**Hand-over note after the customer visit**

The customer makes laboratory instruments and sells them from a catalogue to university and small test labs. They want a benchtop microplate luminometer with two injectors: it adds two reagents to a well and counts the light that follows. They plan 100 a year. Their buyers have no service workshop, so a worn dosing unit must be changeable on the bench with the housing left on.

**Use**
- Read every well of a 96-well plate to ANSI/SLAS: 127.76 x 85.48 x 14.35 mm, up to 0.76 mm higher, with 6.9 mm wells at 9 mm pitch. Plates 19 and 20.5 mm high must also fit.
- Dose 100 µl of each reagent, in steps of 0.5 µl or finer, from the customer's 100 ml bottles, which are 50 mm across. The liquid path must stand 2 bar.
- Start counting within 0.5 s of the end of an injection.
- Carry 0.5 kg of plate and holder, and withstand 100 N from a hand pressing on the plate.
- Work in a lit room. Neither room light nor neighbouring wells may spoil a count.
- Catch 25 ml of reagent run off while priming.
- Open for loading with one hand and no more than 35 N, and stay open. Opening it must stop all movement and protect the detector.

**Place**
- Bench space 620 mm wide and 620 mm deep, under a shelf 620 mm above the bench, also when open.
- No more than 32 kg, lifted by two people.
- 230 V mains, 150 W at most.
- At the rear: USB-B for the PC, and a 15-pin D-sub and a miniature type K socket for the customer's incubator.
- It travels by parcel freight.

# The design

**1. What the plate and the clock ask**

The 96 well centres span 99 x 63 mm. Between injection and reading the plate may take 0.5 s. The heaviest load is not the 0.5 kg payload but the 100 N hand, which may press on the plate's outer edge.

**2. The plate travels, the detector stands still**

A moving head would flex a signal lead and two reagent lines over 99 x 63 mm for every plate. I move the plate in x and y instead. The price is floor: a 129 x 197 mm carrier with 150 x 200 mm of travel sweeps 279 x 397 mm. That fits, and leaves the pumps and bottles room at the left.

Each axis has one 12 mm miniature rail with two blocks. The Y slide runs low, and a riser at its right carries the carrier over a fixed central cover.

**3. Belts for the short dash**

The needles hang 18 mm in front of the aperture. Their tips stand 2.2 mm to each side, so one well pitch would leave only √(9² + 2.2²) - 7 - 0.8 = 1.5 mm between needle and snout; two leave 10.3 mm.

- Time: 2 x √(0.018 m / 0.5 m/s²) = 0.38 s, with a peak of 95 mm/s.
- A screw of 2 mm lead would turn at 2,850 rpm for this. A 20-tooth pulley moves 40 mm a turn and needs 142 rpm.
- Force needed, even on the heavier X axis: 3 kg x 0.5 m/s², plus about 5 N for the guides, is 6.5 N. The motor gives 0.35 N m / 6.37 mm = 55 N.

Steps are counted from magnetic home sensors, which give no light. The stage has no encoder.

**4. Three plate heights, one reading level**

A lifting axis would serve only the 6.15 mm between the lowest and highest plates. Three milled acetal adapters do it with their floors: 10.65, 6 and 4.5 mm thick. Unequal corners stop them from entering the wrong way round. Two spares lie in a foam nest under the stage.

A black mask with 6 mm holes lies on a 96-well plate and screens each well from the next. It floats 0.9 mm up, which covers the permitted 0.76 mm. For other plates it comes off with its yoke.

**5. From well to photomultiplier**

A 5.9 mm bent rod of fused fibres leads light from the snout to a 25 mm photomultiplier lying in an aluminium housing. The snout stands 1.3 mm over the mask, and 0.54 mm on the highest plate. A shim of 0.5 to 1.5 mm under the bridge sets this. The rod should take in about 19 % of a well's light, an estimate still to be tested.

**6. Dosing that comes out through the front**

Each pump has a 1 ml glass syringe of 6.52 mm bore, a rotary valve and a stepper with a 2 mm lead screw.

- One full step: 33.4 mm² x 0.01 mm = 0.33 µl. A 100 µl dose is 3 mm of stroke.
- 2 bar x 33.4 mm² = 6.7 N, plus about 10 N of seal friction. At the motor's full 0.7 A the screw would give 0.13 N m x 2π x 0.35 / 0.002 m = 143 N.
- If a needle blocked, (143 - 10) N / 33.4 mm² would put 40 bar into the glass. So I set the driver to 0.12 A. The 143 N x 0.12 / 0.7 = 24.5 N that remain cover the 16.7 N asked at 2 bar, and stall at (24.5 - 10) N / 33.4 mm² = 4.3 bar, below the 6 bar for which syringe and valve are bought. But a seal that rubs with less than 24.5 N - 0.6 N/mm² x 33.4 mm² = 4.5 N would let the pressure pass 6 bar. The setting is to be tested on a gauge, with a worn, easy-running seal too, and costs reserve.

Screws from behind would mean lifting off the housing. Three screws go in from the front, so once the rack is lifted out a pump is drawn 135 mm forward, unplugged and lifted through the opening.

**7. A dark box inside the housing**

The housing can't be the dark box: it has two 96 mm hinge slots, a key hole and a 520 mm connector notch. A separate chamber of 1.5 mm steel stands inside it between sponge tapes. Supply and main board stay outside.

At the opening, a rib sinks 2.3 mm into a 6 mm sponge gasket in the lid. The lid switch opens while the rib's front is still 1.2 mm deep. It cuts the detector's supply, puts the pump drivers to sleep and bars the stage's steps.

**8. A lid that seals, yet opens with one hand**

Two friction hinges give 3 N m against 2.4 N m of lid weight, so the lid stays where it is left; only near the rim do the magnets draw it down. Shut, magnets (7.1 N m) and weight (2.1) outdo gasket (3.9) and friction (3). To open: (7.1 + 2.1 + 3 - 3.9) / 0.3 m = 28 N.

**9. Processes for 100 a year**

Injection moulds for covers of this size are hard to justify at 100 a year. Shell and lid are vacuum formed in ABS. Forming leaves the wall uneven, so only outer and routed faces locate anything, and open notches in the base take the shell's screws wherever the skirt puts them.

**Making**
- Base: 8 mm aluminium, laser cut, drilled in a jig, anodised.
- Chamber, hood and covers: steel sheet, cut, bent, powder coated. The central cover is 3 mm, because the stage is pinned to it for transport.
- Most stage, detector and pump parts: 6061-T6, milled, turned or sawn, and anodised black; the pump frames are painted. The mask is 5052 sheet.
- Idler brackets, Y motor plate and hinge brackets: mild steel sheet, blackened.
- Rack: acetal. Drip tray: polypropylene. Gasket, seal and nest: foam.
- Bought: guides, motors, belts, valves, syringes, photomultiplier, hinges, 24 V supply, connectors.

**Assembly and service**
1. Feet, nest, X rail and X drive go on the base; then the saddle with its Y drive.
2. Shroud, central cover, drip tray, carrier and mask follow.
3. The detector hangs from its bridge and is shimmed with a feeler gauge.
4. Supply, main board and earth; then chamber walls, pump panel, rear panel and hood.
5. The housing, with its lid, is lowered on and screwed from below.
6. Pumps, rack and bottles enter through the opening.

The flat cables of the Y motor and its sensor roll in a 24 mm radius loop between two clamps, one on the base and one on the shroud.

**Check against the brief**

| Target | Verdict |
|---|---|
| All 96 wells | Met; 3.5 mm of travel to spare in x, 6.5 mm in y |
| Three plate heights | Met; the adapters' floors bring 14.35, 19 and 20.5 mm to one level |
| 100 µl, 0.5 µl steps | Met by stroke; 0.33 µl a step. Accuracy to be tested |
| 100 ml bottles | Met; 52 mm pockets |
| 2 bar | By the sum, 24.5 N cover the 16.7 N needed; force at the cut current, and tightness, to be tested |
| 0.5 s | The move takes 0.38 s; settling within the 0.12 s left is to be tested |
| 0.5 kg payload | Met; 6.5 N needed of 55 N |
| 100 N on the plate | To be tested. At the front end of travel it puts 100 N x 192 mm = 19 N m on the X guide, and at the plate's left edge 100 N x 87 mm = 8.7 N m on the Y guide; both guides' ratings must be confirmed. The saddle sees 16.6 N m / 320 mm³ = 52 MPa |
| Room light, neighbouring wells | To be tested. Plates without 96 wells have no mask, and lie 2.8 mm under the snout; whether they need one is to be worked out |
| 25 ml caught | Met; 40 x 74 x 10.5 mm holds about 31 ml |
| 35 N, stays open | Lid: met; 28 N. Mask: missed; it doesn't stay open |
| Opening stops movement, protects detector | Provided in hardware; to be tested |
| 620 x 620 mm | Met for the housing; 561 mm wide, about 558 mm deep over the lid's lip. Behind the rear panel 72 mm remain, in which the chosen plugs and leads must bend |
| 620 mm shelf | Met; about 582 mm open |
| 32 kg | Met; 28.7 kg. The 30 mm feet leave lifting fingers 26 mm under the skirt, where 8 mm feet would leave 4; ISO 13854 asks 25 mm for a finger |
| 230 V, 150 W | Met; (2 x 0.5 + 2 x 0.8) A x 24 V + 6 W + 2.5 W = 71 W of load, which losses would have to more than double to reach 150 W |
| Rear connections | Met; USB-B, 15-pin D-sub and miniature type K sockets in the rear panel |
| Dosing unit changed on the bench | Met; 60 mm wide and, with its own leads, 112 mm deep, it passes the opening, 436 x 155 mm seen from above |
| Freight | To be tested |

**Weak spots that remain**
- Without encoders on stage and plungers, lost steps stay unnoticed until the next homing. The controller must home after each plate, and reject its counts if steps are missing.
- With the lid open the stage's motors still hold with 55 N. If a trial shows that a caught finger can't be freed, their drivers must sleep too.
- The central cover is estimated to hold the pinned stage to about 23 g sideways; a harder drop bends it. The carton therefore gets 90 mm of foam on every side: a drop of 0.5 m, which I assume, asks 500 mm / 23 = 22 mm of way at an even force, and foam must be about four times as thick as that. The parcel grows to about 740 x 740 x 480 mm, and is to be drop-tested.
- Three sets of sockets on the main board share a plug but not its pins. Only their places, at least 44 mm apart, tell them apart. J10, J11 and J12 must get plugs of their own.
- Behind a 14.35 mm plate only 0.05 mm of the carrier's wall is upright before its lead-in begins, which must be made shallower.
- The mask must be held up by hand while a plate is changed. Question to the buyer: may loading take this second hand?

**What holds up the release**

The mask does, until the buyer accepts the second hand or a catch is worked out that holds it up, yet is sure to have it down before the stage runs under the head. The model that follows has no such catch. Plugs and lead-in must also be changed and the pumps' current setting tested before the release, and the carton before the shipping.

design.py (build123d, millimetres) builds the pieces and their assembly, and ends with product, the parts list, where each made piece names the folder of its shop programs. Its other words: bodies: what moves as one, the first standing still; joins: how the copies of a body hold; joints: a tree, each at 0 in the pose drawn; stops: copies that meet at the end of a range; couples: gears, screws, belts and cables; followers: pushed along until they touch; cables: drawn only; order: each copy with the way it comes from, and how far; show: about six seconds of the product at work; yearly: how many are made in a year; spec: the ratings, loads, sizes and flows of such a product; drives: what moves each axis; tools: tool points with their payload; unit: two parts of one bought reducer or screw. Part 1 of 4:

FILE: design.py
"""Benchtop microplate luminometer with two injectors. x to the right, y to the rear, z up."""

import functools
from dataclasses import dataclass
from math import cos, radians, sin, tan

from build123d import *


UP, DOWN, LEFT, RIGHT, FORE, AFT = (0, 0, 1), (0, 0, -1), (-1, 0, 0), (1, 0, 0), (0, -1, 0), (0, 1, 0)
ABOVE, BELOW, CORNER = (Align.CENTER, Align.CENTER, Align.MIN), (Align.CENTER, Align.CENTER, Align.MAX), (Align.MIN,) * 3
BOTH = (-1, 1)
HERE = Location()


@dataclass
class Fix:
    """A set of screws or dowels. Each place lies in the joint face, with z toward the head; grip is what the head clamps."""

    standard: str
    grip: float
    places: list

    def __post_init__(self):
        self.kind, size = self.standard.split()
        self.d, self.length = map(float, size.lstrip("M").split("x"))

    def on(self, *frames):
        return Fix(self.standard, self.grip, [frame * place for frame in frames for place in self.places])

    def within(self, frame):
        return self.on(frame.inverse())


def facing(way, points):
    return [Plane(tuple(point), z_dir=way).location for point in points]


def grid(xs, ys, zs):
    return [(x, y, z) for x in xs for y in ys for z in zs]


def about(middle, pitch, count=2):
    return [middle + pitch * (k - (count - 1) / 2) for k in range(count)]


# Metric threads: pitch, clearance hole, counterbore; heads: diameter, height, key
PITCH = {2: 0.4, 2.5: 0.45, 3: 0.5, 4: 0.7, 5: 0.8, 6: 1}
CLEARANCE = {2: 2.4, 2.5: 2.9, 3: 3.4, 4: 4.5, 5: 5.5}
COUNTERBORE = {2.5: 5, 3: 6, 4: 8, 5: 10}
HEADS = {
    "ISO4762": {2.5: (4.5, 2.5, 2), 3: (5.5, 3, 2.5), 4: (7, 4, 3), 5: (8.5, 5, 4)},
    "ISO7380": {3: (5.7, 1.65, 2), 4: (7.6, 2.2, 2.5)},
    "ISO7045": {3: (5.6, 2.4, 2)},
    "ISO10642": {2: (4.48, 1.24, 1.3), 3: (6.72, 1.86, 2), 4: (8.96, 2.48, 2.5)},
}
CLINCH_HOLE, INSERT_HOLE, INSERT_LONG = 4.2, 5, 8
MAGNET_D, MAGNET_H = 4, 2  # for the home sensors
PORT_D, PORT_PITCH, PORT_CORE, LINE_D = 6.35, 0.907, 5.5, 1.6  # flat-bottomed 1/4-28 UNF fluid port for 1/16 inch tube
GLUE, PRESS, SLIP, LEAD_IN = 0.1, 0.02, 0.05, 0.4

# ---- Shell
WIDTH, DEPTH, SKIRT = 561, 544, 26
SHELL_SHEET, WALL, DRAFT = 9, 4, 1  # the sheet, and the mean wall as formed; only the outer face and routed faces locate anything, and the skirt may be 7 thick
SHOULDER = 99  # height at which the front wall runs into the arch
ARCH = [(80, 38), (412, 51), (1000, 14)]  # radius and turn of each arc, from the front
REAR_R, EDGE_R, BLEND = 30, 10, 4
BAY_WIDTH, BAY_R, BAY_DRAFT = 517, 5, 2  # the lid lies in a bay between two cheeks
GRIP_WIDTH, GRIP_Y, GRIP_Z, GRIP_LEAN, GRIP_FALL, GRIP_R = 110, -255, 103, 3, 22, 6  # finger recess
KEY_X, KEY_Z, KEY_CAP, KEY_BODY = -187, 68, (31, 24), (27, 20)
KEY_WALL, KEY_SEAT, KEY_SEAT_R, KEY_SEAT_DEEP = 3.5, (34, 27), 6.2, 6  # a seat routed behind the key leaves this wall for its barbs
STRIP_WIDTH, STRIP_TOP = 520, 112  # notch that shows the connector strip

# The deck's frame has its origin on the hinge line: u (its y) runs down the slope, w (its z) stands out of it.
SLOPE = 28.5
DECK = Plane((0, -24, 284), LEFT, (0, -sin(radians(SLOPE)), cos(radians(SLOPE)))).location
DECK_W, STEP_U, STEP_LEAN = -17, 5, 22
NOSE_U, NOSE_R, NOSE_FALL = 290, 42, 77
MOUTH_U = 150.5  # middle of the opening, the rim and the liner
MOUTH, MOUTH_R = (436, 185), 12
RIB_IN, RIB_OUT, RIB_R = (458, 203), (472, 217), 13
RIB_W, LEDGE_W, RIM_FOOT_W, RIM_ROUND = -10.7, -18, -33, 3
RIM_FLANGE, RIM_FLANGE_U, RIM_FLANGE_R = (486, 228), 148.5, 16
REBATE_W, REBATE_PLAY, REBATE_DEEP = DECK_W - 3, 0.5, 4  # the rim's seat, routed in the deck's underside
APRON_U, APRON_W = 8, -24  # the rim reaches back under the deck to carry the hinges
WINDOW = (RIB_OUT[0] + 0.6, RIB_OUT[1] + 0.6)

# ---- Lid
LID_OPEN = 112
LID = DECK * Rot(LID_OPEN, 0, 0)
LID_WIDTH, LID_REAR, LID_FRONT, LID_R, LID_DRAFT = 513, 12, 300, 19, 2
FACE_W, SEAM_W, CURL_U, CURL_R, TRAY_R = -16, -9, 268, 62, 5
CROWN = [(LID_REAR, 19), (125, 30), (LID_FRONT, 1)]
SKIN_R, SKIN_WALL, TRAY_WALL, LINER_WALL = 7, 3.2, 3.8, 1.7  # walls as formed from 4 and 2 mm sheet
LINER, LINER_R, RIDGE, GROOVE_W, LINER_DRAFT = (489, 241), 15, 5.5, -7, 1.5
PANEL, PANEL_R, PANEL_W = (454, 199), 6, -15.5
TRAY_BACK, LINER_BACK = FACE_W + TRAY_WALL, GROOVE_W + LINER_WALL
LINER_FLANGE, LINER_PLAY, LINER_SEAT_W = 3.8, 0.75, FACE_W + 3  # the flange lies in a routed seat in the tray's back, and the play takes up the spread of the shrinkage
LINER_TRIM, LINER_TRIM_R, LINER_SEAT_DEEP = [size + 2 * LINER_FLANGE for size in LINER], LINER_R + LINER_FLANGE, 2
LID_FRAME_T, LID_FRAME_WINDOW = 3, (about(0, 439), (68, 246))
LID_FRAME_W = (LINER_BACK + GLUE, LINER_BACK + GLUE + LID_FRAME_T)
GASKET_T, GASKET_OUT, GASKET_IN = 6, (474, 226), (457, 202)  # open-cell polyurethane, 3 kPa; the rib sinks 2.3 into it, with about 26 N
# Two pairs of magnets draw the lid onto the gasket: 14 N a pair when it is shut, 11 N at the gasket's first touch, 5 N at 10 mm
CATCH, CATCH_XS, RIM_CATCH_U, LID_CATCH_U, MAGNET_SKIN = (50, 10, 10), about(0, 240), 252.5, 255, 1.5
RIM_CATCHES = [Pos(x, RIM_CATCH_U, LEDGE_W - MAGNET_SKIN - CATCH[2]) for x in CATCH_XS]
LID_CATCHES = [Pos(x, LID_CATCH_U, LINER_BACK) for x in CATCH_XS]
INTERLOCK_X, INTERLOCK_U, STRIKER = 190, 239, (22, 12, 1.5)
# The lid's switch closes after 1 mm and is pressed 2: it opens while the rib is still 1.2 deep in the gasket
SWITCH, SWITCH_SIZE, SWITCH_PRESSED, SWITCH_TRAVEL = Pos(INTERLOCK_X, INTERLOCK_U, RIM_FOOT_W), (20, 8, 14), 2, 3.5
SWITCH_FIX = Fix("ISO4762 M2.5x16", SWITCH_SIZE[1], facing(FORE, grid(about(0, 12), [SWITCH_SIZE[1] / 2], [5])))
HINGE_XS, HINGE_WIDTH, KNUCKLE_D, KNUCKLE_MID, HINGE_HOLES = about(0, 293), 71, 11, 30, 49
HINGE_SLOT, HINGE_SLOT_Z, HINGE_NOTCH = (96, 13), 280.5, (HINGE_WIDTH + 2, 22, 16)
LEAF_T, LEAF_Z, LEAF_END = 4, -2, 54  # the fixed leaf, from the hinge line
LEAF_STOP = (10, 4.5)  # reach and thickness of the lugs on the knuckles, by which the open lid stands on the fixed leaf
HINGES = [Pos(x, DECK.position.Y, DECK.position.Z) for x in HINGE_XS]
LID_SEATS = [Pos(x, 0, 0) for x in HINGE_XS]
LID_LEAVES = [LID * seat for seat in LID_SEATS]
LID_LEAF_FIX = Fix("ISO10642 M4x10", TRAY_WALL, facing(DOWN, grid(about(0, HINGE_HOLES), [22], [TRAY_BACK])))
# The second row of screws lies in holes of the liner, under the gasket. With both rows out, a hinge slides out of the bonded lid through the skin's notch
LID_FRAME_FIX = Fix("ISO7380 M3x8", LID_FRAME_T, facing(DOWN, grid(about(0, HINGE_HOLES), [MOUTH_U - (GASKET_OUT[1] + GASKET_IN[1]) / 4], [LID_FRAME_W[1]])))
LINER_HOLE, LINER_HOLES = 7, [place * Pos(0, 0, LID_FRAME_W[1] - GROOVE_W) for place in LID_FRAME_FIX.on(*LID_SEATS).places]
LID_LEAF_PAD, LID_LEAF_END, LID_LEAF_T = (17.5, 25.7), 66, 5
CRANK_T, CRANK_Y, CRANK_END_U, CRANK_SLOT = 3, 19, 37, 3  # a cranked bracket leads from the rim to each fixed leaf
SHELL_LEAF_FIX = Fix("ISO4762 M4x8", CRANK_T, facing(DOWN, grid(about(0, HINGE_HOLES), [45], [LEAF_Z - LEAF_T])))
CRANK_FIX = Fix("ISO7380 M4x10", CRANK_T, facing(DOWN, grid(about(0, HINGE_HOLES), [18], [RIM_FOOT_W])))

# ---- Base, and the blocks by which the shell stands on it
FOOT_D, FOOT_H, BASE_T = 30, 30, 8  # lifting fingers find 26 under the skirt
FLOOR = FOOT_H + BASE_T
BASE = Pos(0, 0, FLOOR)
BASE_SIZE, BASE_R = (542, 524), 6  # hands carry the instrument by the base, so its cut edges are broken on both faces
FEET = [Pos(p) for p in grid(about(0, 420), about(0, 430), [FOOT_H])]
BLOCK, BLOCK_HOLE = (18, 16, 20), 10  # the blocks are bonded to the skirt while they and the shell stand on one jig
BASE_NOTCH, NOTCH_PAST, SHELL_WASHER = 6, 3, (12, 1.6)  # open notches take their screws, wherever the skirt's thickness puts them
INNER_X, INNER_Y = (size / 2 - WALL - (FLOOR + BLOCK[2] - foot) * tan(radians(DRAFT)) for size, foot in ((WIDTH, SKIRT - WALL), (DEPTH, SKIRT)))
BLOCKS = [
    *[Pos(x, -INNER_Y, FLOOR) for x in (-240, -90, 90, 240)],
    *[Pos(-INNER_X, y, FLOOR) * Rot(0, 0, -90) for y in (-60, 30, 248)],
    Pos(INNER_X, 248, FLOOR) * Rot(0, 0, 90),
]
SHELL_FIX = Fix("ISO7380 M4x16", BASE_T + SHELL_WASHER[1], facing(DOWN, [(0, BLOCK_HOLE, 0)]))

# ---- Chamber: a dark box that takes in the pumps. Two bands, folded in plan and spot-welded at their laps, make its walls;
# they stand between two sponge tapes, one on the floor and one under the hood. Each sheet lies in its own frame: x along it, y up from the floor.
SHEET, BEND_R, FLANGE, FLANGE_HOLE, LAP = 1.5, 1.5, 16, 9.5, 18
BEND, MID = SHEET + BEND_R, SHEET / 2
LEFT_X, PARTITION_X, RIGHT_X, FRONT_Y, BULKHEAD_Y, BACK_Y = -236, -47, 267, -239, 63, 230  # inner faces
PLAN = [(LEFT_X - MID, BULKHEAD_Y + MID), (LEFT_X - MID, FRONT_Y - MID), (RIGHT_X + MID, FRONT_Y - MID), (RIGHT_X + MID, BACK_Y + MID),
        (PARTITION_X - MID, BACK_Y + MID), (PARTITION_X - MID, BULKHEAD_Y + MID)]
TAPE, TAPE_GAP = 5, 3.6  # the walls' edges squeeze the tapes by 28 %
CLEAT, CLEAT_HOLE, CLEAT_R = (20, 20, 24), 14, 6  # width, foot and leg of the cleats that set this gap; their wide bend leaves room for the tape
PANEL_Y, PANEL_X, PANEL_FOOT, PANEL_RETURN, STRIP_Y = -22, (-226, -33), 18, 62, 262
HOOD_W, ROOF, LIP_Y, LIP_Z = -37, 238, -245, 100
HOOD_X, HOOD_END = (LEFT_X - SHEET - CLEAT[1], RIGHT_X + 3.5), BACK_Y + 4
HOOD_STEP = (PARTITION_X - SHEET - CLEAT[1], BULKHEAD_Y + SHEET + CLEAT[1])
SEAL_T, SEAL_IN, SEAL_OUT = 6, (440, 189), (478, 221)
CEILING = ROOF - SHEET
EAVES = CEILING - FLOOR
FRONT_BAND = Plane((0, FRONT_Y - SHEET, FLOOR), LEFT, AFT).location
REAR_BAND = Plane((PARTITION_X, 0, FLOOR), FORE, LEFT).location
PUMP_PANEL = Plane((0, PANEL_Y, FLOOR), LEFT, AFT).location
STRIP = Plane((0, STRIP_Y, FLOOR), RIGHT, FORE).location


def on_deck(x, u, w):
    return (DECK * Pos(-x, u, w)).position


def under_hood(y):
    """Height of the hood's sloping underside."""
    return DECK.position.Z + (y - DECK.position.Y) * tan(radians(SLOPE)) + (HOOD_W - SHEET) / cos(radians(SLOPE))


def cleats(away, way, points):
    """Cleats on a wall's face at these points. Each frame lies in the cleat's hole, with y toward the wall and z along its leg."""
    return [Plane(Vector(point) + Vector(away) * CLEAT_HOLE, Vector(way).cross(Vector(away)), way).location for point in points]


RIDGE_Y = (CEILING - under_hood(0)) / tan(radians(SLOPE))
DECK_OUT = DECK.z_axis.direction
SIDES = (LEFT_X - SHEET, RIGHT_X)  # the side walls' left faces
# For each band the cleats that are screwed to the base, those that drop over its dowels, and those that take the hood's screws
FLOOR_CLEATS = {
    "Front band": cleats(LEFT, UP, grid(SIDES, (-150, -10), [FLOOR]) + [(RIGHT_X, 150, FLOOR)]) + cleats(FORE, UP, grid(about(25, 165, 3), [FRONT_Y - SHEET], [FLOOR])),
    "Rear band": cleats(FORE, UP, grid((0, 120), [BACK_Y], [FLOOR]) + [(-126, BULKHEAD_Y, FLOOR)]),
}
DOWEL_CLEATS = {"Front band": cleats(LEFT, UP, grid(SIDES, [-95], [FLOOR]))}
HOOD_CLEATS = {
    "Front band": cleats(LEFT, DECK_OUT * -1, [on_deck(x, u, HOOD_W - SHEET) for x in SIDES for u in (70, 230)]) + cleats(LEFT, DOWN, grid(SIDES, [25], [CEILING]) + [(RIGHT_X, 185, CEILING)]),
    "Rear band": cleats(FORE, DOWN, grid((60, 190), [BACK_Y], [CEILING])) + cleats(LEFT, DOWN, [(PARTITION_X - SHEET, 115, CEILING)]) + cleats(AFT, DOWN, [(-150, BULKHEAD_Y + SHEET, CEILING)]),
}
PANEL_NUTS = facing(UP, grid((-195, -100), [PANEL_Y + FLANGE_HOLE], [CEILING]))
WALL_FIX = Fix("ISO7380 M3x8", SHEET, sum(FLOOR_CLEATS.values(), []))
WALL_PINS = Fix("ISO2338 4x12", 5, DOWEL_CLEATS["Front band"])
PANEL_FIX = Fix("ISO7380 M3x8", SHEET, facing(UP, grid((-215, -126, -45), [PANEL_Y - 11], [FLOOR])))
PANEL_PINS = Fix("ISO2338 4x12", 5, facing(UP, grid(about(-126, 130), [PANEL_Y - 11], [FLOOR])))
HOOD_FIX = Fix("ISO7380 M3x6", SHEET, [place * Rot(180, 0, 0) for place in sum(HOOD_CLEATS.values(), [])] + PANEL_NUTS)
STRIP_FIX = Fix("ISO7380 M3x6", SHEET, facing(UP, grid((-236, -150, -30, 100, 236), [STRIP_Y - FLANGE_HOLE], [FLOOR])))  # between the sockets
GROMMET_HOLE, GROMMET_BORE = 22, 17  # a six-way plug passes; the grommets' membranes, which close round the cables, are left out
WALL_GROMMETS = facing(RIGHT, [(PARTITION_X, 158, 80), (PARTITION_X, 198, 80), (PARTITION_X, 160, 204)])

COVER = Pos(12, 0, 98)  # the central cover's upper left edge
COVER_WIDTH, COVER_Y, COVER_FOOT_Y = 75, (-168, 104), (-84, 70)
COVER_T = 3  # its sheet and bend radius: it holds the stage against shocks in transport
COVER_FOOT, COVER_HOLE = 19, 12  # reach of its feet and of their screws from the outer face
COVER_FIX = Fix("ISO7380 M4x10", COVER_T, facing(UP, [*grid([COVER.position.X - COVER_HOLE], (-70, 55), [FLOOR]), *grid((30, 75), [COVER_Y[0] - COVER_HOLE], [FLOOR])]))
DRIP = COVER * Pos(49, 48, 0)
DRIP_SIZE, DRIP_DEEP, DRIP_LIP, DRIP_TOP, DRIP_WALL, DRIP_FLOOR = (44, 96), 9.5, 3, 2.5, 2, 1.5
DRIP_WELL, DRIP_FIN = 16, 3  # its grip is a fin between two dry wells, because the carrier passes 1.5 above it

# ---- Connector strip: x of each part, and its height above the floor
PROBE_AT, PORTS_AT, USB_AT, DSUB_AT, INLET_AT = (217, 39), [(186, 40), (154, 40)], (-68, 54), (-68, 33), (-118, 45)
STRIP_SIZE = (532, 84)
PROBE_BODY, PORT_HOLE, USB_HOLE, INLET_HOLE = (13.5, 22.5), 12.7, (12.5, 13), (29, 32)
DSUB_BODY, DSUB_HOLE, DSUB_PITCH, DSUB_SLOT = (27.5, 10.7), (28.8, 11.4), 33.3, 3.2  # DA-15 to IEC 60807-3: rear shell, cut-out, screws
SOCKET_WASHER = (7, 0.5)
USB_FIX = Fix("ISO7045 M3x6", SHEET + SOCKET_WASHER[1], facing(DOWN, grid(about(0, 30), [0], [SHEET])))
INLET_FIX = Fix("ISO7045 M3x6", SHEET + SOCKET_WASHER[1], facing(DOWN, grid(about(0, 40), [0], [SHEET])))  # IEC 60320 C14 flange
DSUB_FIX = Fix("ISO7045 M3x8", 1, facing(DOWN, grid(about(0, DSUB_PITCH), [0], [0])))
USB, DSUB, INLET, PROBE_SOCKET = (STRIP * Pos(at) for at in (USB_AT, DSUB_AT, INLET_AT, PROBE_AT))

# ---- Bought drive parts: MGN guides (rail width, height, hole pitch; block width, length, height; its holes across, along, and their depth), steppers, GT2 belts
MGN12 = dict(wide=12, high=8, pitch=25, bolt=3.5, block=(27, 34.7, 13), holes=(20, 15), thread=3.5, gap=3)
MGN9 = dict(wide=9, high=6.5, pitch=20, bolt=3, block=(20, 29, 10), holes=(15, 10), thread=3, gap=2)
NEMA17, NEMA14, PILOT_D, SHAFT_D, SHAFT_FLAT = (42, 31), (35, 26), 22, 5, 2
STAGE_MOTOR_LONG, STAGE_SHAFT = 38, 20
TEETH, BELT_PITCH, BELT_WIDTH, BELT_T, PULLEY_D, PULLEY_LONG, BELT_LINE = 20, 2, 6, 0.6, 12.2, 16, 4.5  # BELT_T is the backing, without the teeth
BELT_BACK = PULLEY_D / 2 + BELT_T
IDLER_LONG, BRACKET_T, BRACKET_SLOTS, BRACKET_SIDE = 8.5, 4, (16, 32), 10
JAW, JAW_SCREW, JAW_NIP, TOOTH = (24, 14, 4), 7.5, 0.1, (1.2, 0.8)
JAW_GROOVES, GROOVE_END = about(0, BELT_PITCH, 11), BELT_WIDTH / 2 + 0.4
# The stage meets a buffer end on, 1 past each end of its travel. The buffer gives 0.4 under the drive's 55 N, and takes 1.4 J in the 4 that are left before metal meets metal.
BUMPER_D, BUMPER_LONG, BUMPER_STUD, OVERRUN, STOP_T = 15, 10, 8, 1, 10
TO_STOP = OVERRUN + BUMPER_LONG + STOP_T / 2
SENSOR = (24, 8, 10)
SENSOR_FIX = Fix("ISO4762 M2.5x12", 7, facing(UP, grid(about(0, 16), [0], [0])))
IDLER_FIX = Fix("ISO4762 M3x12", IDLER_LONG, facing(UP, [(0, 0, BRACKET_T)]))
BRACKET_FIX = Fix("ISO7380 M3x8", BRACKET_T, facing(UP, grid([-x for x in BRACKET_SLOTS], [BRACKET_SIDE], [0])))
JAW_FIX = Fix("ISO4762 M3x10", JAW[2], facing(UP, grid(about(0, 14), [JAW_SCREW], [0])))
MOTOR_HOLES = facing(UP, grid(about(0, NEMA17[1]), about(0, NEMA17[1]), [0]))


def rail_holes(guide, length):
    return Fix("ISO4762 M3x8", guide["bolt"], facing(UP, grid([0], about(0, guide["pitch"], int((length - 10) // guide["pitch"]) + 1), [0])))


def block_holes(guide):
    return facing(UP, grid(*(about(0, pitch) for pitch in guide["holes"]), [guide["block"][2]]))


# All screws of the stage and the pumps go in with medium thread-locker.

# ---- Stage X
X_RANGE, X_RAIL_LONG, X_BELT_SPAN, X_BELT_Y = (-133, 17), 240, 255, 112
X_RAIL = Pos(137, 30, FLOOR) * Rot(0, 0, 90)
X_CARRIAGE = Pos(194, X_RAIL.position.Y, FLOOR + MGN12["block"][2])
X_BLOCKS = [Pos(x, X_RAIL.position.Y, FLOOR) * Rot(0, 0, 90) for x in about(X_CARRIAGE.position.X, 40)]
X_PLATE, X_PLATE_T, X_ARM, X_TONGUE = ((-38, 41), (-34, 40)), 6, (-24, 2), (19, 11)
X_ARM_END = X_BELT_Y - BELT_BACK - X_RAIL.position.Y
X_MOUNT = Pos(-10, X_BELT_Y, FLOOR)
X_MOUNT_SIZE, X_MOUNT_T, X_MOUNT_LEG = (42, 68, 23.5), 4, 10
X_BELT_Z = FLOOR + BRACKET_T + IDLER_LONG / 2
X_MOTOR = X_MOUNT * Pos(0, 0, X_MOUNT_SIZE[2]) * Rot(180, 0, 0) * Rot(0, 0, 180)
X_PULLEY = Pos(X_MOUNT.position.X, X_BELT_Y, X_BELT_Z) * Rot(0, 0, 180)
X_BELT = Pos(X_MOUNT.position.X, X_BELT_Y, X_BELT_Z)
X_BRACKET = X_MOUNT * Pos(X_BELT_SPAN, 0, 0)
X_JAW = Plane((X_CARRIAGE.position.X + sum(X_ARM) / 2, X_BELT_Y - BELT_BACK, X_BELT_Z), LEFT, AFT).location
X_STOP_SIZE, X_STOP_Y, X_STOP_AXIS = (21, 17), 94, 9.5
X_STOPS = [Pos(X_CARRIAGE.position.X + side + end + way * TO_STOP, X_STOP_Y, FLOOR) for side, end, way in zip(X_ARM, X_RANGE, BOTH)]
X_STOP_SEATS = [Plane((-way * STOP_T / 2, 0, X_STOP_AXIS), z_dir=(-way, 0, 0)).location for way in BOTH]
X_STOP_FIX = Fix("ISO4762 M4x16", BASE_T, facing(DOWN, grid([0], about(0, 12.5), [0])))
X_MAGNET = Pos(-30, 30, 0)
X_SENSOR = X_CARRIAGE * X_MAGNET * Pos(X_RANGE[0], 0, -MGN12["block"][2])
X_RAIL_FIX = rail_holes(MGN12, X_RAIL_LONG)
X_RAIL_PINS = Fix("ISO2338 3x8", 2.5, facing(UP, grid([MGN12["wide"] / 2 + 1.5], about(0, 150), [0])))
BLOCK_FIX = Fix("ISO4762 M3x6", 3, block_holes(MGN12))
X_MOUNT_FIX = Fix("ISO4762 M4x30", X_MOUNT_SIZE[2], facing(UP, grid(about(0, 24), about(0, X_MOUNT_SIZE[1] - X_MOUNT_LEG), [0])))
X_MOTOR_FIX = Fix("ISO4762 M3x8", X_MOUNT_T, MOTOR_HOLES)

# ---- Stage Y. The saddle's frame lies on its top, in the middle of the rail
Y_RANGE, Y_RAIL_LONG, Y_BELT_SPAN = (-31, 169), 315, 330
SADDLE_T, SADDLE_X, SADDLE_Y = 8, (-19, 30), (-171, 169)
SADDLE = Pos(205, 11, X_CARRIAGE.position.Z + X_PLATE_T + SADDLE_T)
SLIDE = SADDLE * Pos(0, -69, MGN12["block"][2])
Y_BLOCK_PITCH = 60
Y_BLOCKS = [SLIDE * Pos(0, y, -MGN12["block"][2]) for y in about(0, Y_BLOCK_PITCH)]
SLIDE_T, SLIDE_X, SLIDE_LONG, RISER_T, WING_X, WING_Y = 6, (-17, 30), 96, 10, -39, 10
Y_AXLE_Z = SLIDE.position.Z - BELT_BACK
Y_MOTOR = Plane((SADDLE.position.X + SADDLE_X[0], 203, Y_AXLE_Z), FORE, LEFT).location
Y_BELT = Y_MOTOR * Pos(0, 0, BRACKET_T + IDLER_LONG / 2)
Y_PULLEY = Y_BELT * Rot(0, 0, 180)
Y_BRACKET = Y_MOTOR * Pos(Y_BELT_SPAN, 0, BRACKET_T) * Rot(180, 0, 0)
Y_BRACKET_FOOT = Y_MOTOR * Pos(Y_BELT_SPAN, 0, 0)
Y_JAW = Plane((Y_BELT.position.X, SLIDE.position.Y + WING_Y, SLIDE.position.Z), FORE, DOWN).location
Y_STOP_X, Y_STOP_HEAD, Y_STOP_AXIS = (-8, SADDLE_X[1]), (17, 28.5), (24, 21)  # its head carries the buffer in line with the slide's riser
Y_STOPS = [SLIDE * Pos(0, end + way * (SLIDE_LONG / 2 + TO_STOP), -MGN12["block"][2]) for end, way in zip(Y_RANGE, BOTH)]
Y_STOP_SEATS = [Plane((Y_STOP_AXIS[0], -way * STOP_T / 2, Y_STOP_AXIS[1]), z_dir=(0, -way, 0)).location for way in BOTH]
Y_STOP_FIX = Fix("ISO7380 M4x16", SADDLE_T, facing(DOWN, grid((13, Y_STOP_AXIS[0]), [0], [0])))
Y_MAGNET = Pos(25, 0, 0)
Y_SENSOR = SLIDE * Y_MAGNET * Pos(0, Y_RANGE[1], -MGN12["block"][2]) * Rot(0, 0, 90)
Y_RAIL_FIX = rail_holes(MGN12, Y_RAIL_LONG)
Y_RAIL_PINS = Fix("ISO2338 3x8", 2.5, facing(UP, grid([MGN12["wide"] / 2 + 1.5], about(0, 200), [0])))
SADDLE_FIX = Fix("ISO4762 M4x10", 4, facing(UP, grid((-12.5, 24), about(22, 58), [-SADDLE_T])))
SADDLE_PINS = Fix("ISO2338 3x10", 5, facing(UP, grid([14], about(22, 58), [-SADDLE_T])))
Y_MOTOR_FIX = Fix("ISO7380 M3x8", BRACKET_T, MOTOR_HOLES)
Y_PLATE_FIX = Fix("ISO7380 M3x8", BRACKET_T, facing(UP, grid((31, 45), [-BRACKET_SIDE], [0])))
Y_BRACKET_FIX = Fix("ISO7380 M3x8", BRACKET_T, facing(UP, grid([-x for x in BRACKET_SLOTS], [-BRACKET_SIDE], [0])))
SHROUD_Z, SHROUD_X, SHROUD_SKIRT, SHROUD_NOTCH = 20, (-42, 15), 27, (8, (152, 159))  # it lies on the two stops; the sensor's cable goes down through the notch
SHROUD_FIX = Fix("ISO7380 M3x6", SHEET, facing(UP, grid((-2, 10), [0], [SHROUD_Z])))
# The Y motor and its sensor are fed by two flat cables, which roll side by side in a loop of R24 between a clamp on the base and one on the shroud
RIBBON_T, RIBBON_YS, CLAMP, CLAMP_MOUTH = 1, about(160, 6), (10, 32, 4), 14
CLAMPS = [Pos(x, sum(RIBBON_YS) / 2, z) for x, z in ((118, FLOOR), (175, SADDLE.position.Z + SHROUD_Z + SHEET))]
CLAMP_FIX = Fix("ISO7380 M3x8", CLAMP[2], facing(UP, grid([0], about(0, 24), [0])))

# ---- Carrier. Its frame lies on its top, under the middle of the plate
CARRIER = Pos(161, -67, 118)
CARRIER_X, CARRIER_Y, CARRIER_T, CARRIER_WEB = (-55, 74), (-75, 122), 16, 4
PLATE, WELL_PITCH, WELL_D, PLATE_TOP = (85.48, 127.76, 14.35), 9, 6.9, 12  # ANSI/SLAS 1 to 4, 96 wells
PLATE_HEIGHTS = (PLATE[2], 19, 20.5)
SEAT_HALF = [size / 2 + 0.25 for size in PLATE[:2]]  # ANSI/SLAS 1, with 0.25 of play a side
ADAPTER_X, ADAPTER_Y = about(0, 95), (-68.5, SEAT_HALF[1])  # it is open to the rear, where the carrier's wall stops the plate
ADAPTER_DEEP, ADAPTER_RIM, ADAPTER_NOTCH, ADAPTER_PLAY = 13, 6.35, 30, 0.3
ADAPTER_CORNERS = (3.5, 8)  # chamfers, and radii of the pocket, at front and rear: the wrong way round, the adapter can't enter
FUNNEL, FUNNEL_ANGLE = 2.3, 30  # depth and lean of the lead-in that takes a plate from 1.5 aside
PUSH_OUT = (60, 100)  # a window under the adapter, through which a finger lifts it
CARRIER_FIX_X, CARRIER_RELIEF_Y = 68.5, (101, 117)
CARRIER_FIX = Fix("ISO4762 M4x20", 11.5, facing(UP, grid([CARRIER_FIX_X], about(9, 36, 3), [-CARRIER_T])))
CARRIER_PINS = Fix("ISO2338 3x10", 5, facing(UP, grid([CARRIER_FIX_X], about(9, 36), [-CARRIER_T])))
# For transport a shoulder screw pins the carrier, with the stage at LOCKED, to a nut in the central cover. In use it is parked in the base
LOCK, LOCKED, LOCK_PARKED, LOCK_SHOULDER, LOCK_THREAD, LOCK_CLINCH = Pos(-47, 82), (-84, -30), Pos(-10, -200, FLOOR), (5, 25), (4, 7), 5.4
LOCK_NUT = CARRIER * LOCK * Pos(*LOCKED, COVER.position.Z - COVER_T - CARRIER.position.Z) * Rot(180, 0, 0)
DETENTS = facing(FORE, grid(about(0, 56), [ADAPTER_Y[0]], [-7]))  # ball plungers that press the adapter to the rear
TAB, TAB_OUT = (10.5, 12), 51.3
TABS = [Rot(0, 0, a) * Pos(TAB_OUT, 0, 0) for a in (0, 180)]
TAB_FIX = Fix("ISO7380 M3x6", SHEET, facing(UP, [(0, 0, 0)]))
PIVOT = Pos(0, 76, 6)
MASK, MASK_HOLE, MASK_TONGUE, MASK_GRIP, MASK_BEND_R, MASK_OPEN = (82, 126), 6, 58, (28, 10), 2.3, 50
MASK_RISE = PLATE_TOP - PIVOT.position.Z
MASK_HEEL = (PIVOT.position.Z + MASK_RISE * cos(radians(MASK_OPEN))) / sin(radians(MASK_OPEN))  # open, it stands on the carrier
MASK_FLOAT = (0.4, 0.9)  # it floats down and up on its pivots, and so lies flat on any plate to ANSI/SLAS 2, which may be 0.76 higher
# The mask's hinge. Dowels, slots and side play together let the front holes stray 0.3, where the wells leave 0.45
BAR_D, BAR_LONG, PIN_D, SLOT_DEEP = 10, 60, 3, 6
FORK_X, FORK_Y, FORK_GAP, FORK_BACK, FORK_HEAD = (-38, 46), (-6, 23), BAR_LONG + 2 * SLIP, 16, 7
# The right pivot is a damper's shaft, with its flats in the bar's slot: let go, the mask sinks onto the plate in 0.5 s
DAMPER_D, DAMPER_LONG, DAMPER_SHAFT, DAMPER_REACH, DAMPER_SLOT = 8, 10, 4, 21, 1.1
MASK_PIN, DAMPER = (Plane((x, 0, 0), AFT, side).location for x, side in zip(FORK_X, (RIGHT, LEFT)))
MASK_FIX = Fix("ISO10642 M2x6", SHEET, facing(UP, grid(about(0, 36), [0], [MASK_RISE])))
YOKE_FIX = Fix("ISO7380 M3x12", PIVOT.position.Z, facing(UP, grid(about(0, 68), [11], [-PIVOT.position.Z])))
YOKE_PINS = Fix("ISO2338 3x10", 4, facing(UP, grid(about(0, 52), [(FORK_BACK + FORK_Y[1]) / 2], [-PIVOT.position.Z])))

# ---- Detector
HEAD = Pos(63, 46, 152)
HEAD_HALF, HEAD_Y, HEAD_Z = 25, (-11, 9), (-12, 17)
NOSE_HALF, NOSE_FRONT, NOSE_FOOT = 20.5, -24, -7  # the injector block's nose, whose gabled top takes the nozzles
APERTURE_D, APERTURE_T, SNOUT_D, SNOUT_H, SNOUT_LEAD = 6, 4, 14, 3.2, 2  # the snout stands 1.3 over the mask, and 0.5 on the highest plate
# The needles hang free in a V, two wells in front of the aperture and 3 over the mask; a well is filled there and read 0.4 s later
NEEDLE_TIP, NOZZLE_SPREAD, NEEDLE, PORT_DEEP = (2.2, -2 * WELL_PITCH, -17.5), 12, 13, 8
NOZZLES = [Pos(side * NEEDLE_TIP[0], *NEEDLE_TIP[1:]) * Rot(0, side * NOZZLE_SPREAD, 0) * Pos(0, 0, NEEDLE) for side in BOTH]
HOUSING_HALF, HOUSING_END, HOUSING_Z = 25, 162, (-17, 18)
PMT_D, PMT_LONG, SHIELD_D, SHIELD_LONG = 25.4, 43, (26.2, 27.4), 41  # such tubes are 0.5 thicker or thinner and 1.5 longer or shorter
BORE_D, BASE_HOLE, CAP_T, RING_SEAT = 27.5, 20.5, 5, 3.5
RING, RING_T, RING_FITTED = (20, 27), 8, 5.3  # the tube floats between two sponge rings, squeezed 24 to 43 %
PMT_Y = HEAD_Y[1] + CAP_T + RING_FITTED
BAY_Y, BAY_HALF, BAY_FLOOR, BAY_LEDGE = (78, 154), 21, -14, (9, -9)
DETECTOR_BOARD, DETECTOR_BOARD_SIZE, DETECTOR_BOARD_R = Pos(0, sum(BAY_Y) / 2, BAY_LEDGE[1]), (40, 74), 5
BOARD_T = 1.6
HEAD_FIX_PITCH, HEAD_FIX_Z = 41, 7.5  # three screws in a row: the outer two go into the housing, the middle one into the tube's cap
HEAD_FIX, CAP_FIX = (Fix("ISO4762 M3x25", HEAD_Y[1] - HEAD_Y[0], facing(FORE, grid(xs, [HEAD_Y[1]], [HEAD_FIX_Z]))) for xs in (about(0, HEAD_FIX_PITCH), [0]))
HEAD_PINS = Fix("ISO2338 3x8", 3.5, facing(FORE, grid(about(0, HEAD_FIX_PITCH), [HEAD_Y[1]], [-6])))
APERTURE_FIX = Fix("ISO10642 M3x8", APERTURE_T, facing(DOWN, grid(about(0, 28), (-6, 4), [HEAD_Z[0]])))
BAY_LID_FIX = Fix("ISO7380 M3x6", SHEET, facing(UP, grid(about(0, 36), (BAY_Y[0] - 5, BAY_Y[1] + 4), [HOUSING_Z[1]])))
DETECTOR_BOARD_FIX = Fix("ISO7380 M3x6", BOARD_T, facing(UP, grid(about(0, 28), about(0, 66), [0])))
BAY_GROMMET = Pos(0, sum(BAY_Y) / 2 + 25, HOUSING_Z[1] + SHEET)
# One bent rod of fused fibres leads the light from the snout's face to the tube, and takes in 19 % of what the well gives
SNOUT_Z = HEAD_Z[0] - APERTURE_T - SNOUT_H
GUIDE_D, GUIDE_WAY, GUIDE_BEND, GUIDE_FACE = APERTURE_D - GLUE, 8, 12, SNOUT_Z + 0.3
SHIM, SHIM_T, SHIM_Y = (2 * HOUSING_HALF, 34), 1, 30  # chosen from 0.5 to 1.5 at assembly, with a feeler gauge between snout and mask
BEAM = Pos(110.5, 69, HEAD.position.Z + HOUSING_Z[1] + SHIM_T)
BEAM_SIZE, POST_T = (309, 50, 20), 8
POST_H = BEAM.position.Z - FLOOR
POSTS = [Pos(x, BEAM.position.Y, FLOOR) for x in about(BEAM.position.X, BEAM_SIZE[0] - POST_T)]
HOUSING_FIX = Fix("ISO4762 M4x20", 13, facing(UP, grid(about(0, 40), about(SHIM_Y, 20), [HOUSING_Z[1]])))
HOUSING_PINS = Fix("ISO2338 3x10", 5, facing(UP, grid(about(0, 40), [SHIM_Y], [HOUSING_Z[1]])))
BEAM_FIX = Fix("ISO4762 M4x30", BEAM_SIZE[2], facing(UP, grid([0], about(0, 32), [POST_H])))
BEAM_PINS = Fix("ISO2338 3x10", 5, facing(UP, [(0, 0, POST_H)]))
POST_FIX = Fix("ISO4762 M4x16", BASE_T, facing(DOWN, grid([0], about(0, 32), [0])))
POST_PINS = Fix("ISO2338 3x10", 5, facing(DOWN, [(0, 5, 0)]))

# ---- Syringe pump. Its frame lies in the pump panel's face, at the middle of the lower edge
PUMPS = [Pos(x, PANEL_Y, 58) for x in about(-126, 81)]
BUS_Z = 197  # the pumps' leads come in high, and hang in loops behind them
BULKHEAD_GROMMETS = facing(AFT, [(x, BULKHEAD_Y + SHEET, z) for x, z in [(pump.position.X, BUS_Z) for pump in PUMPS] + [(-215, 82)]])
PUMP_WIDTH, PUMP_Z, WEB_T, PUMP_RIB = 60, (0, 130), 6, (6, 8)
PUMP_WINDOW = (about(0, 47), (9, 125))
MOTOR_WAY, LEAD_WAY = ((-23.5, 20), (3, 30)), ((-28.5, -20), (40, 98))  # the window is deeper for the motor, and wider where the leads pass round the board
STROKE, LEAD, SYRINGE_X, SYRINGE_Y, VALVE_Z = 30, 2, -5, -20, 105
VALVE_MOTOR_LONG, VALVE_SHAFT, ENCODER = 34, 12.5, 10
VALVE_D, VALVE_T, PLUG_D, PORT_V, VALVE_PORT_R = 33, 22, 12, 30, 9
VALVE_PILOT = (16, 2)
VALVE = Plane((SYRINGE_X, -WEB_T, VALVE_Z), RIGHT, FORE).location
VALVE_MOTOR = VALVE * Pos(0, 0, -WEB_T)
VALVE_PORTS = [Pos(0, 0, -SYRINGE_Y - WEB_T) * Rot(0, 0, a) * Rot(-90, 0, 0) * Pos(0, 0, VALVE_PORT_R) for a in (PORT_V, -PORT_V, 180)]  # inlet, outlet, syringe
SYRINGE = Pos(SYRINGE_X, SYRINGE_Y, VALVE_Z - VALVE_PORT_R)
BARREL_D, BORE_1ML, BARREL_TOP, BARREL_END, EYE_Z, EYE_T = 9, 6.52, -18, -57, 31, 6
YOKE_HALF, YOKE_Z, YOKE_Y, YOKE_SLOT, YOKE_WEB = 23, (26, 82), (-25, -6.5), 17, 5
RAM_Z, RAM_H, RAM_X, RAM_END, TONGUE = 71, 16, (-10, 23), 42.4, 10
RAM_SLOT, RAM_STOP, RAM_OVERRUN, TIP_GAP = 13.5, 0.5, 2, 1.5  # past its home the ram meets the top of its slot, while the tip is still 1 from the glass
PUMP_RAIL_LONG = 60
PUMP_RAIL = Plane((12.5, 0, RAM_Z - STROKE / 2), LEFT, AFT).location
PUMP_BLOCK = PUMP_RAIL * Pos(0, STROKE / 2, 0)
SHELF_Z, SHELF_HALF, SHELF_LIP, PUMP_DEEP = (24, 32), 22, (8.5, 10), 60
LEAD_MOTOR, LEAD_MOTOR_LONG, LEAD_SCREW, NUT_D = Pos(-2, 32, SHELF_Z[0]), 20, (5, 61), 8
LEAD_NUT = Pos(LEAD_MOTOR.position.X, LEAD_MOTOR.position.Y, RAM_Z + RAM_H / 2)
PUMP_SENSOR = Plane((-16, 0, RAM_Z), UP, AFT).location
PUMP_MAGNET = Plane((RAM_X[0], 5, RAM_Z), z_dir=RIGHT).location
PUMP_BOARD, PUMP_BOARD_SIZE, PUMP_BOARD_R = Plane((0, PUMP_DEEP, 68), LEFT, AFT).location, (44, 112), 2
PUMP_POSTS = [(18, 0, 119), (-18, 0, 44)]
RIB_X, RIB_END = about(0, PUMP_WIDTH - PUMP_RIB[0]), 3  # the screws go through the ribs from the front, so that a pump is changed through the opening
PUMP_FIX = Fix("ISO7380 M3x20", WEB_T + PUMP_RIB[1], facing(FORE, [*grid(RIB_X, [0], [PUMP_Z[1] - RIB_END]), (RIB_X[1], 0, RIB_END)]))
VALVE_FIX = Fix("ISO4762 M2.5x25", 20.5, facing(UP, grid(about(0, 26), [0], [0])))
VALVE_MOTOR_FIX = Fix("ISO10642 M3x10", WEB_T, facing(UP, grid(about(0, NEMA14[1]), about(0, NEMA14[1]), [0])))
PUMP_RAIL_FIX = rail_holes(MGN9, PUMP_RAIL_LONG)
RAM_FIX = Fix("ISO4762 M3x35", RAM_END - MGN9["block"][2], block_holes(MGN9))  # 2.6 of the block's 3 mm of hardened thread
NUT_FIX = Fix("ISO4762 M2.5x8", 3, facing(UP, grid([0], about(0, 13), [0])))
LEAD_MOTOR_FIX = Fix("ISO4762 M3x8", 4.5, MOTOR_HOLES)
SHELF_FIX = Fix("ISO10642 M3x12", WEB_T, facing(FORE, grid(about(0, 28), [0], [17])))
VALVE_PIN = Fix("ISO2338 2.5x6", 3, facing(UP, [(0, 13.5, 0)]))
PUMP_RAIL_PINS = Fix("ISO2338 2.5x6", 1.5, facing(UP, grid([-MGN9["wide"] / 2 - 1.25], about(0, 40), [0])))
SHELF_PINS = Fix("ISO2338 2.5x6", 3, facing(AFT, grid(about(0, 14), [0], [17])))
ARM_FIX = Fix("ISO10642 M3x10", YOKE_WEB, facing(FORE, grid([SYRINGE_X], [YOKE_Y[1]], about(RAM_Z, 8))))
EYE_FIX = Fix("ISO4762 M3x12", EYE_T, facing(FORE, [(SYRINGE_X, SYRINGE_Y + EYE_T / 2, EYE_Z)]))
UPPER_POST_FIX = Fix("ISO4762 M3x12", WEB_T, facing(FORE, PUMP_POSTS[:1]))
LOWER_POST_FIX = Fix("ISO10642 M3x12", WEB_T, facing(FORE, PUMP_POSTS[1:]))
SHELF_BOARD_FIX = Fix("ISO7380 M3x6", BOARD_T, facing(AFT, grid(about(0, 36), [PUMP_DEEP], [sum(SHELF_Z) / 2])))
PUMP_BOARD_FIX = Fix("ISO7380 M3x6", BOARD_T, SHELF_BOARD_FIX.places + facing(AFT, [(x, PUMP_DEEP, z) for x, _, z in PUMP_POSTS]))

# ---- Reagent rack, its bottles, and the two spare adapters
RACK = Pos(-120, -138, FLOOR)
RACK_SIZE, RACK_CORNER, RACK_FLOOR = (125, 95, 45), 10, 4
POCKETS = [(52, -29, -18), (52, 29, -18), (30, -39, 28), (30, 19, 28), (17.5, -10, 30), (17.5, 47, 30)]
RACK_PINS = Fix("ISO2338 4x12", 5, facing(UP, [(0, -38, 0), (0, 8, 0)]))
BOTTLE_D, BOTTLE_H, BOTTLE_PITCH, CAP_H, CAP_TOP, CAP_BOSS = 50, 56, 3, 9, 1.5, 4  # 100 mL, in the large pockets
BOTTLES = [RACK * Pos(x, y, RACK_FLOOR) for _, x, y in POCKETS[:2]]
SPARES = [Pos(166, y, FLOOR) * Rot(0, 0, 90) for y in about(-125, 102)]  # in a nest on the floor, below the saddle's way
NEST, NEST_SIZE, NEST_T = Pos(168, -125, FLOOR), (146, 210), 4

# ---- Supply and main board
# The drivers are enabled while an axis moves, so a run gives off about 12 W, 4 of them in the chamber, which warm it by 1 K. While the lid is open the stage's motors hold, with 10 W.
# The rest leaves with the air that comes in under the main board and round the base, and goes out at the hinges and over the rear panel.
SUPPLY, SUPPLY_SIZE = Pos(-204, 148, FLOOR), (97, 159, 30)
SUPPLY_FIX = Fix("ISO4762 M3x12", BASE_T, facing(DOWN, grid([0], about(-10, 78), [0])))
MAIN_POST = 10
MAIN_BOARD, MAIN_BOARD_SIZE, MAIN_BOARD_R = Pos(-109, 140, FLOOR + MAIN_POST), (84, 140), 2
MAIN_BOARD_FIX = Fix("ISO7380 M3x6", BOARD_T, facing(UP, grid(about(0, 76), about(0, 66, 3), [0])))
VENTS, VENT = [(x, MAIN_BOARD.position.Y) for x in about(MAIN_BOARD.position.X, 16, 4)], (110, 8)
EARTH, PANEL_EARTH = Pos(-205, 236, FLOOR), Pos(-175, STRIP_Y - FLANGE_HOLE, FLOOR + SHEET)
EARTH_PAD, STUD = 12, (4, 16)  # a pad of this size is masked from the coat at each
LUG_T, LUG_LONG, LUG_BARREL, WASHER_T, EARTH_NUT = 0.8, 17, 4.5, 0.5, (7, 3.2)
EARTH_FIX = Fix("ISO4762 M4x8", LUG_T + 2 * WASHER_T, facing(UP, [(0, 0, 0)]))
# The inlet's earth goes first onto the rear panel's stud, between toothed washers and under a nut of its own. The lugs for base and supply follow, under a second nut.
BONDS = PANEL_EARTH * Pos(0, 0, EARTH_FIX.grip + EARTH_NUT[1])
EARTH_LUGS = [place * Pos(0, 0, z) * Rot(0, 0, turn) for place, z, turn in ((EARTH, WASHER_T, 180), (PANEL_EARTH, WASHER_T, -30), (BONDS, 0, 180), (BONDS, LUG_T, 220))]
EARTH_WASHERS = [*[place * Pos(0, 0, z) for place in (EARTH, PANEL_EARTH) for z in (0, WASHER_T + LUG_T)], BONDS * Pos(0, 0, 2 * LUG_T)]
EARTH_NUTS = [EARTH_WASHERS[k] * Pos(0, 0, WASHER_T) for k in (3, 4)]
# Clips on the left wall: outside for the key's lead, inside for that of the lid's switch
CLIPS = [Plane((x, y, z), AFT, side).location for x, ys, z, side in ((LEFT_X - SHEET, (-190, 35), 76, LEFT), (LEFT_X, (-190, -50), 82, RIGHT)) for y in ys]
PROBE = Pos(165, 240, FLOOR)
PROBE_FIX = Fix("ISO4762 M4x8", LUG_T, facing(UP, [(0, 0, 0)]))
# JST's two series of headers: pitch, length beyond the pitches, width and height of the header, and thickness and top of its plug
SOCKET_SERIES = {"XH": (2.5, 2.4, 5.75, 7, 4.1, 9.8), "PH": (2, 1.9, 4.5, 6, 3.2, 8)}
# The sockets on each board: reference, series and ways, x, y, turn. The USB lead's is of the finer series, so that it and a motor's lead can't be swapped
MAIN_SOCKETS = {"J1": ("XH2", -35, 50, 90), "J2": ("XH4", 35, -14, 90), "J3": ("XH4", 35, 48, 90), "J4": ("XH3", 35, 12, 90), "J5": ("XH3", 35, 28, 90), "J6": ("XH6", 35, -44, 90),
                "J7": ("XH5", -18, -64, 0), "J8": ("XH5", 23.5, -64, 0), "J9": ("PH4", 26, 64, 0), "J10": ("XH3", 10, 64, 0), "J11": ("XH2", -35, -48, 90), "J12": ("XH4", -35, -28, 90)}
PUMP_SOCKETS = {"J1": ("XH5", 0, -50, 0), "J2": ("XH4", 17, -11, 90), "J3": ("XH8", 17, 36, 90), "J4": ("XH3", 17, 8, 90)}

DETECTOR_SOCKETS = {"J1": ("XH6", 0, 25, 0), "J2": ("XH4", 0, -12, 0)}


# ---- Features that many pieces share


def block(xs, ys, zs, mode=Mode.ADD):
    with Locations((xs[0], ys[0], zs[0])):
        Box(xs[1] - xs[0], ys[1] - ys[0], zs[1] - zs[0], align=CORNER, mode=mode)


def rod(d, z0, z1, places=(HERE,), mode=Mode.ADD):
    with Locations(*[place * Pos(0, 0, min(z0, z1)) for place in places]):
        Cylinder(d / 2, abs(z1 - z0), align=ABOVE, mode=mode)


def hole(d, z0, z1, places=(HERE,)):
    rod(d, z0, z1, places, Mode.SUBTRACT)


def drilled(d, depth, places):
    """A blind hole that ends in the drill's point."""
    point = d / 2 / tan(radians(70))
    hole(d, -depth, 0, places)
    with Locations(*[place * Pos(0, 0, -depth) for place in places]):
        Cone(0, d / 2, point, align=BELOW, mode=Mode.SUBTRACT)


def lead_in(d, places):
    with Locations(*places):
        Cone(d / 2, d / 2 + LEAD_IN, LEAD_IN, align=BELOW, mode=Mode.SUBTRACT)


def bored(d, depth, places):
    """A seat with a lead-in at its mouth."""
    hole(d, -depth, 0, places)
    lead_in(d, places)


def flipped(places):
    return [place * Rot(180, 0, 0) for place in places]


def tapped(fix, through=None):
    """The threads for a set of screws: through a thickness, or blind."""
    depth = fix.length - fix.grip + 2 * PITCH[fix.d]
    hole(fix.d, -(through or depth), 0, fix.places)
    if not through:
        drilled(fix.d - PITCH[fix.d], depth + 2 * PITCH[fix.d], fix.places)


def cleared(fix, thickness=None):
    """The clearance holes for a set of screws, countersunk or counterbored where the head lies below the face."""
    thickness = thickness or fix.grip
    hole(CLEARANCE[fix.d], 0, thickness, fix.places)
    if fix.kind == "ISO10642":
        d, high, _ = HEADS[fix.kind][fix.d]
        with Locations(*[place * Pos(0, 0, fix.grip) for place in fix.places]):
            Cone(fix.d / 2, d / 2, high, align=BELOW, mode=Mode.SUBTRACT)
    elif thickness > fix.grip:
        hole(COUNTERBORE[fix.d], fix.grip, thickness, fix.places)


def dowelled(pins, through=None):
    """Reamed holes in which dowels are pressed."""
    if through:
        hole(pins.d - PRESS, -through, 0, pins.places)
    else:
        drilled(pins.d - PRESS, pins.length - pins.grip + 1, pins.places)
    lead_in(pins.d - PRESS, pins.places)


def located(pins, through=None):
    """Reamed holes that slip over dowels."""
    places = flipped(pins.places)
    if through:
        hole(pins.d + SLIP, -through, 0, places)
    else:
        drilled(pins.d + SLIP, pins.grip + 1, places)
    lead_in(pins.d + SLIP, places)


def slab(size, r, z0, z1, at=(0, 0), mode=Mode.ADD):
    """A rectangle with round corners, from z0 to z1."""
    with BuildSketch(Plane.XY.offset(z0), mode=Mode.PRIVATE) as outline, Locations(at):
        RectangleRounded(*size, r)
    extrude(Plane.XY.offset(z0) * outline.sketch_local, z1 - z0, dir=UP, mode=mode)


def span(xs, ys):
    """Size and middle of the rectangle between two x and two y."""
    return dict(size=(xs[1] - xs[0], ys[1] - ys[0]), at=(sum(xs) / 2, sum(ys) / 2))


def drafted(size, r, z0, z1, draft, at=(0, 0)):
    """A rectangle with round corners at z0, which draws in toward z1."""
    less = abs(z1 - z0) * tan(radians(draft))
    with BuildPart(mode=Mode.PRIVATE) as prism:
        for z, inset in ((z0, 0), (z1, less)):
            with BuildSketch(Plane.XY.offset(z)), Locations(at):
                RectangleRounded(size[0] - 2 * inset, size[1] - 2 * inset, r - inset)
        loft(ruled=True)
    return prism.part


def inset(size, by):
    return size[0] - 2 * by, size[1] - 2 * by


def at_level(part, z):
    return part.edges().filter_by(lambda e: abs(e.bounding_box().min.Z - z) + abs(e.bounding_box().max.Z - z) < 1e-3)


def folded(points, r=BEND_R, thick=SHEET):
    """The section of a sheet whose middle line runs through the points."""
    with BuildSketch(mode=Mode.PRIVATE) as section:
        with BuildLine():
            FilletPolyline(*points, radius=r + thick / 2)
        trace(line_width=thick)
    return section.sketch_local


def flange(a, b, to=FLANGE):
    """A flange bent up or down from a sheet on z = 0. Its outer face stands on the line a-b, and the sheet lies to the left of that line."""
    a, b = Vector(a), Vector(b)
    along = (b - a).normalized()
    section = folded([(BEND + 1, MID), (MID, MID), (MID, to)])
    extrude(Plane(a, Vector(UP).cross(along), along) * section, (b - a).length, dir=along)


def magnet_pocket(size, r, place):
    """A pocket from the rim's foot, long enough for a magnet's square corners; the magnet is potted in it."""
    at = place.position
    slab((size[0] + 2 * r, size[1] + 2 * GLUE), r, RIM_FOOT_W, at.Z + size[2], (at.X, at.Y), Mode.SUBTRACT)


def heading(angle):
    return Vector(cos(radians(angle)), sin(radians(angle)))


def side_view(point):
    return Vector(point.Y, point.Z)


# ---- Shell


def arch(inside):
    """The housing's outline from the side, so far inside its outer face."""
    lean = tan(radians(DRAFT))
    with BuildSketch(mode=Mode.PRIVATE) as outline:
        with BuildLine():
            front = arc = Line((-DEPTH / 2 - 20 * lean, SKIRT - 20), (-DEPTH / 2 + (SHOULDER - SKIRT) * lean, SHOULDER))
            for radius, turn in ARCH:
                arc = JernArc(arc @ 1, arc % 1, radius, -turn)
            Polyline(arc @ 1, ((arc @ 1).X, SKIRT - 20), front @ 0)
        make_face()
        Polygon((-DEPTH, SKIRT - 20), (DEPTH / 2 + 20 * lean, SKIRT - 20), (DEPTH / 2 - 300 * lean, SKIRT + 300), (-DEPTH, SKIRT + 300), align=None, mode=Mode.INTERSECT)
        fillet(outline.vertices().filter_by(lambda v: v.Y > ROOF).sort_by(Axis.X)[-1], REAR_R)
        if inside:
            offset(amount=-inside)
    return outline.sketch_local


def lid_bay(inside):
    """What is taken out between the cheeks: the step behind the lid, the deck and its round nose."""
    foot, nose = (side_view(on_deck(0, u, DECK_W)) for u in (STEP_U, NOSE_U))
    top, low = foot + heading(90 - STEP_LEAN) * 70, nose + heading(180 + NOSE_FALL) * 70
    with BuildPart(mode=Mode.PRIVATE) as bay:
        with BuildSketch(Plane.YZ) as side:
            Polygon(foot, top, (-DEPTH, top.Y), (-DEPTH, low.Y), low, nose, align=None)
            fillet(side.vertices().sort_by_distance(nose)[0], NOSE_R)
            fillet(side.vertices().sort_by_distance(foot)[0], BAY_R + 1)
            if inside:
                offset(amount=inside, kind=Kind.INTERSECTION)
        extrude(amount=WIDTH, both=True)
        for side in BOTH:
            cheek = DECK * Pos(side * (BAY_WIDTH / 2 + inside), 0, DECK_W) * Rot(0, side * (BAY_DRAFT - 90), 0)
            split(bisect_by=Plane(cheek))
        ends = [edge for face in bay.faces() if abs(face.normal_at().X) > 0.9 for edge in face.edges()]
        fillet([e for e in ends if e.center().Y > -DEPTH * 0.6 and low.Y + 1 < e.center().Z < top.Y - 1], BAY_R + inside)
    return bay.part


def finger_recess(inside):
    corner = Vector(GRIP_Y, GRIP_Z)
    top, lip = corner + heading(90 - GRIP_LEAN) * 80, corner + heading(180 + GRIP_FALL) * 60
    with BuildPart(mode=Mode.PRIVATE) as recess:
        with BuildSketch(Plane.YZ):
            Polygon(corner, top, (lip.X, top.Y), lip, align=None)
            if inside:
                offset(amount=inside, kind=Kind.INTERSECTION)
        extrude(amount=GRIP_WIDTH / 2 + inside, both=True)
        fillet([e for e in recess.edges() if e.center().Z < top.Y - 1 and e.center().Y > lip.X + 1], GRIP_R + inside)
    return recess.part


@functools.cache
def shell_form(inside=0):
    """The solid housing, or with inside = WALL the room in it."""
    with BuildPart(mode=Mode.PRIVATE) as form:
        extrude(Plane.YZ * arch(inside), WIDTH, both=True)
        with BuildSketch(Plane.XZ), Locations((0, SKIRT - inside)):
            Trapezoid(WIDTH - 2 * inside, 300, 90 - DRAFT, align=(Align.CENTER, Align.MIN))
        extrude(amount=DEPTH, both=True, mode=Mode.INTERSECT)
        fillet([e for e in form.edges() if abs(e.center().X) > BAY_WIDTH / 2 and e.center().Z > SKIRT + 1], EDGE_R - inside)
        for hollow in (lid_bay(inside), finger_recess(inside)):
            add(hollow, mode=Mode.SUBTRACT)
            fillet(form.edges(Select.NEW), max(BLEND - inside, 1))
    return form.part


STEP_FOOT = on_deck(0, STEP_U, DECK_W)
STEP = Plane((0, STEP_FOOT.Y + (HINGE_SLOT_Z - STEP_FOOT.Z) * tan(radians(STEP_LEAN)), HINGE_SLOT_Z), RIGHT, (0, -cos(radians(STEP_LEAN)), sin(radians(STEP_LEAN))))
KEY_HOLE, KEY_R, WINDOW_R, NOTCH_SIZE, NOTCH_R = inset(KEY_BODY, -0.15), 2.1, RIB_R + 0.3, (STRIP_WIDTH, 2 * (STRIP_TOP - SKIRT)), 3.5
KEY = Plane((KEY_X, -DEPTH / 2 + (KEY_Z - SKIRT) * tan(radians(DRAFT)), KEY_Z), RIGHT, (0, -cos(radians(DRAFT)), sin(radians(DRAFT))))
KEY_BACK = Plane(KEY.origin, RIGHT, FORE).offset(-KEY_WALL)
NOTCH = Plane((0, DEPTH / 2, SKIRT), LEFT, AFT)
REBATE, REBATE_SIZE, REBATE_R = DECK * Pos(0, RIM_FLANGE_U, REBATE_W), inset(RIM_FLANGE, -REBATE_PLAY), RIM_FLANGE_R + REBATE_PLAY
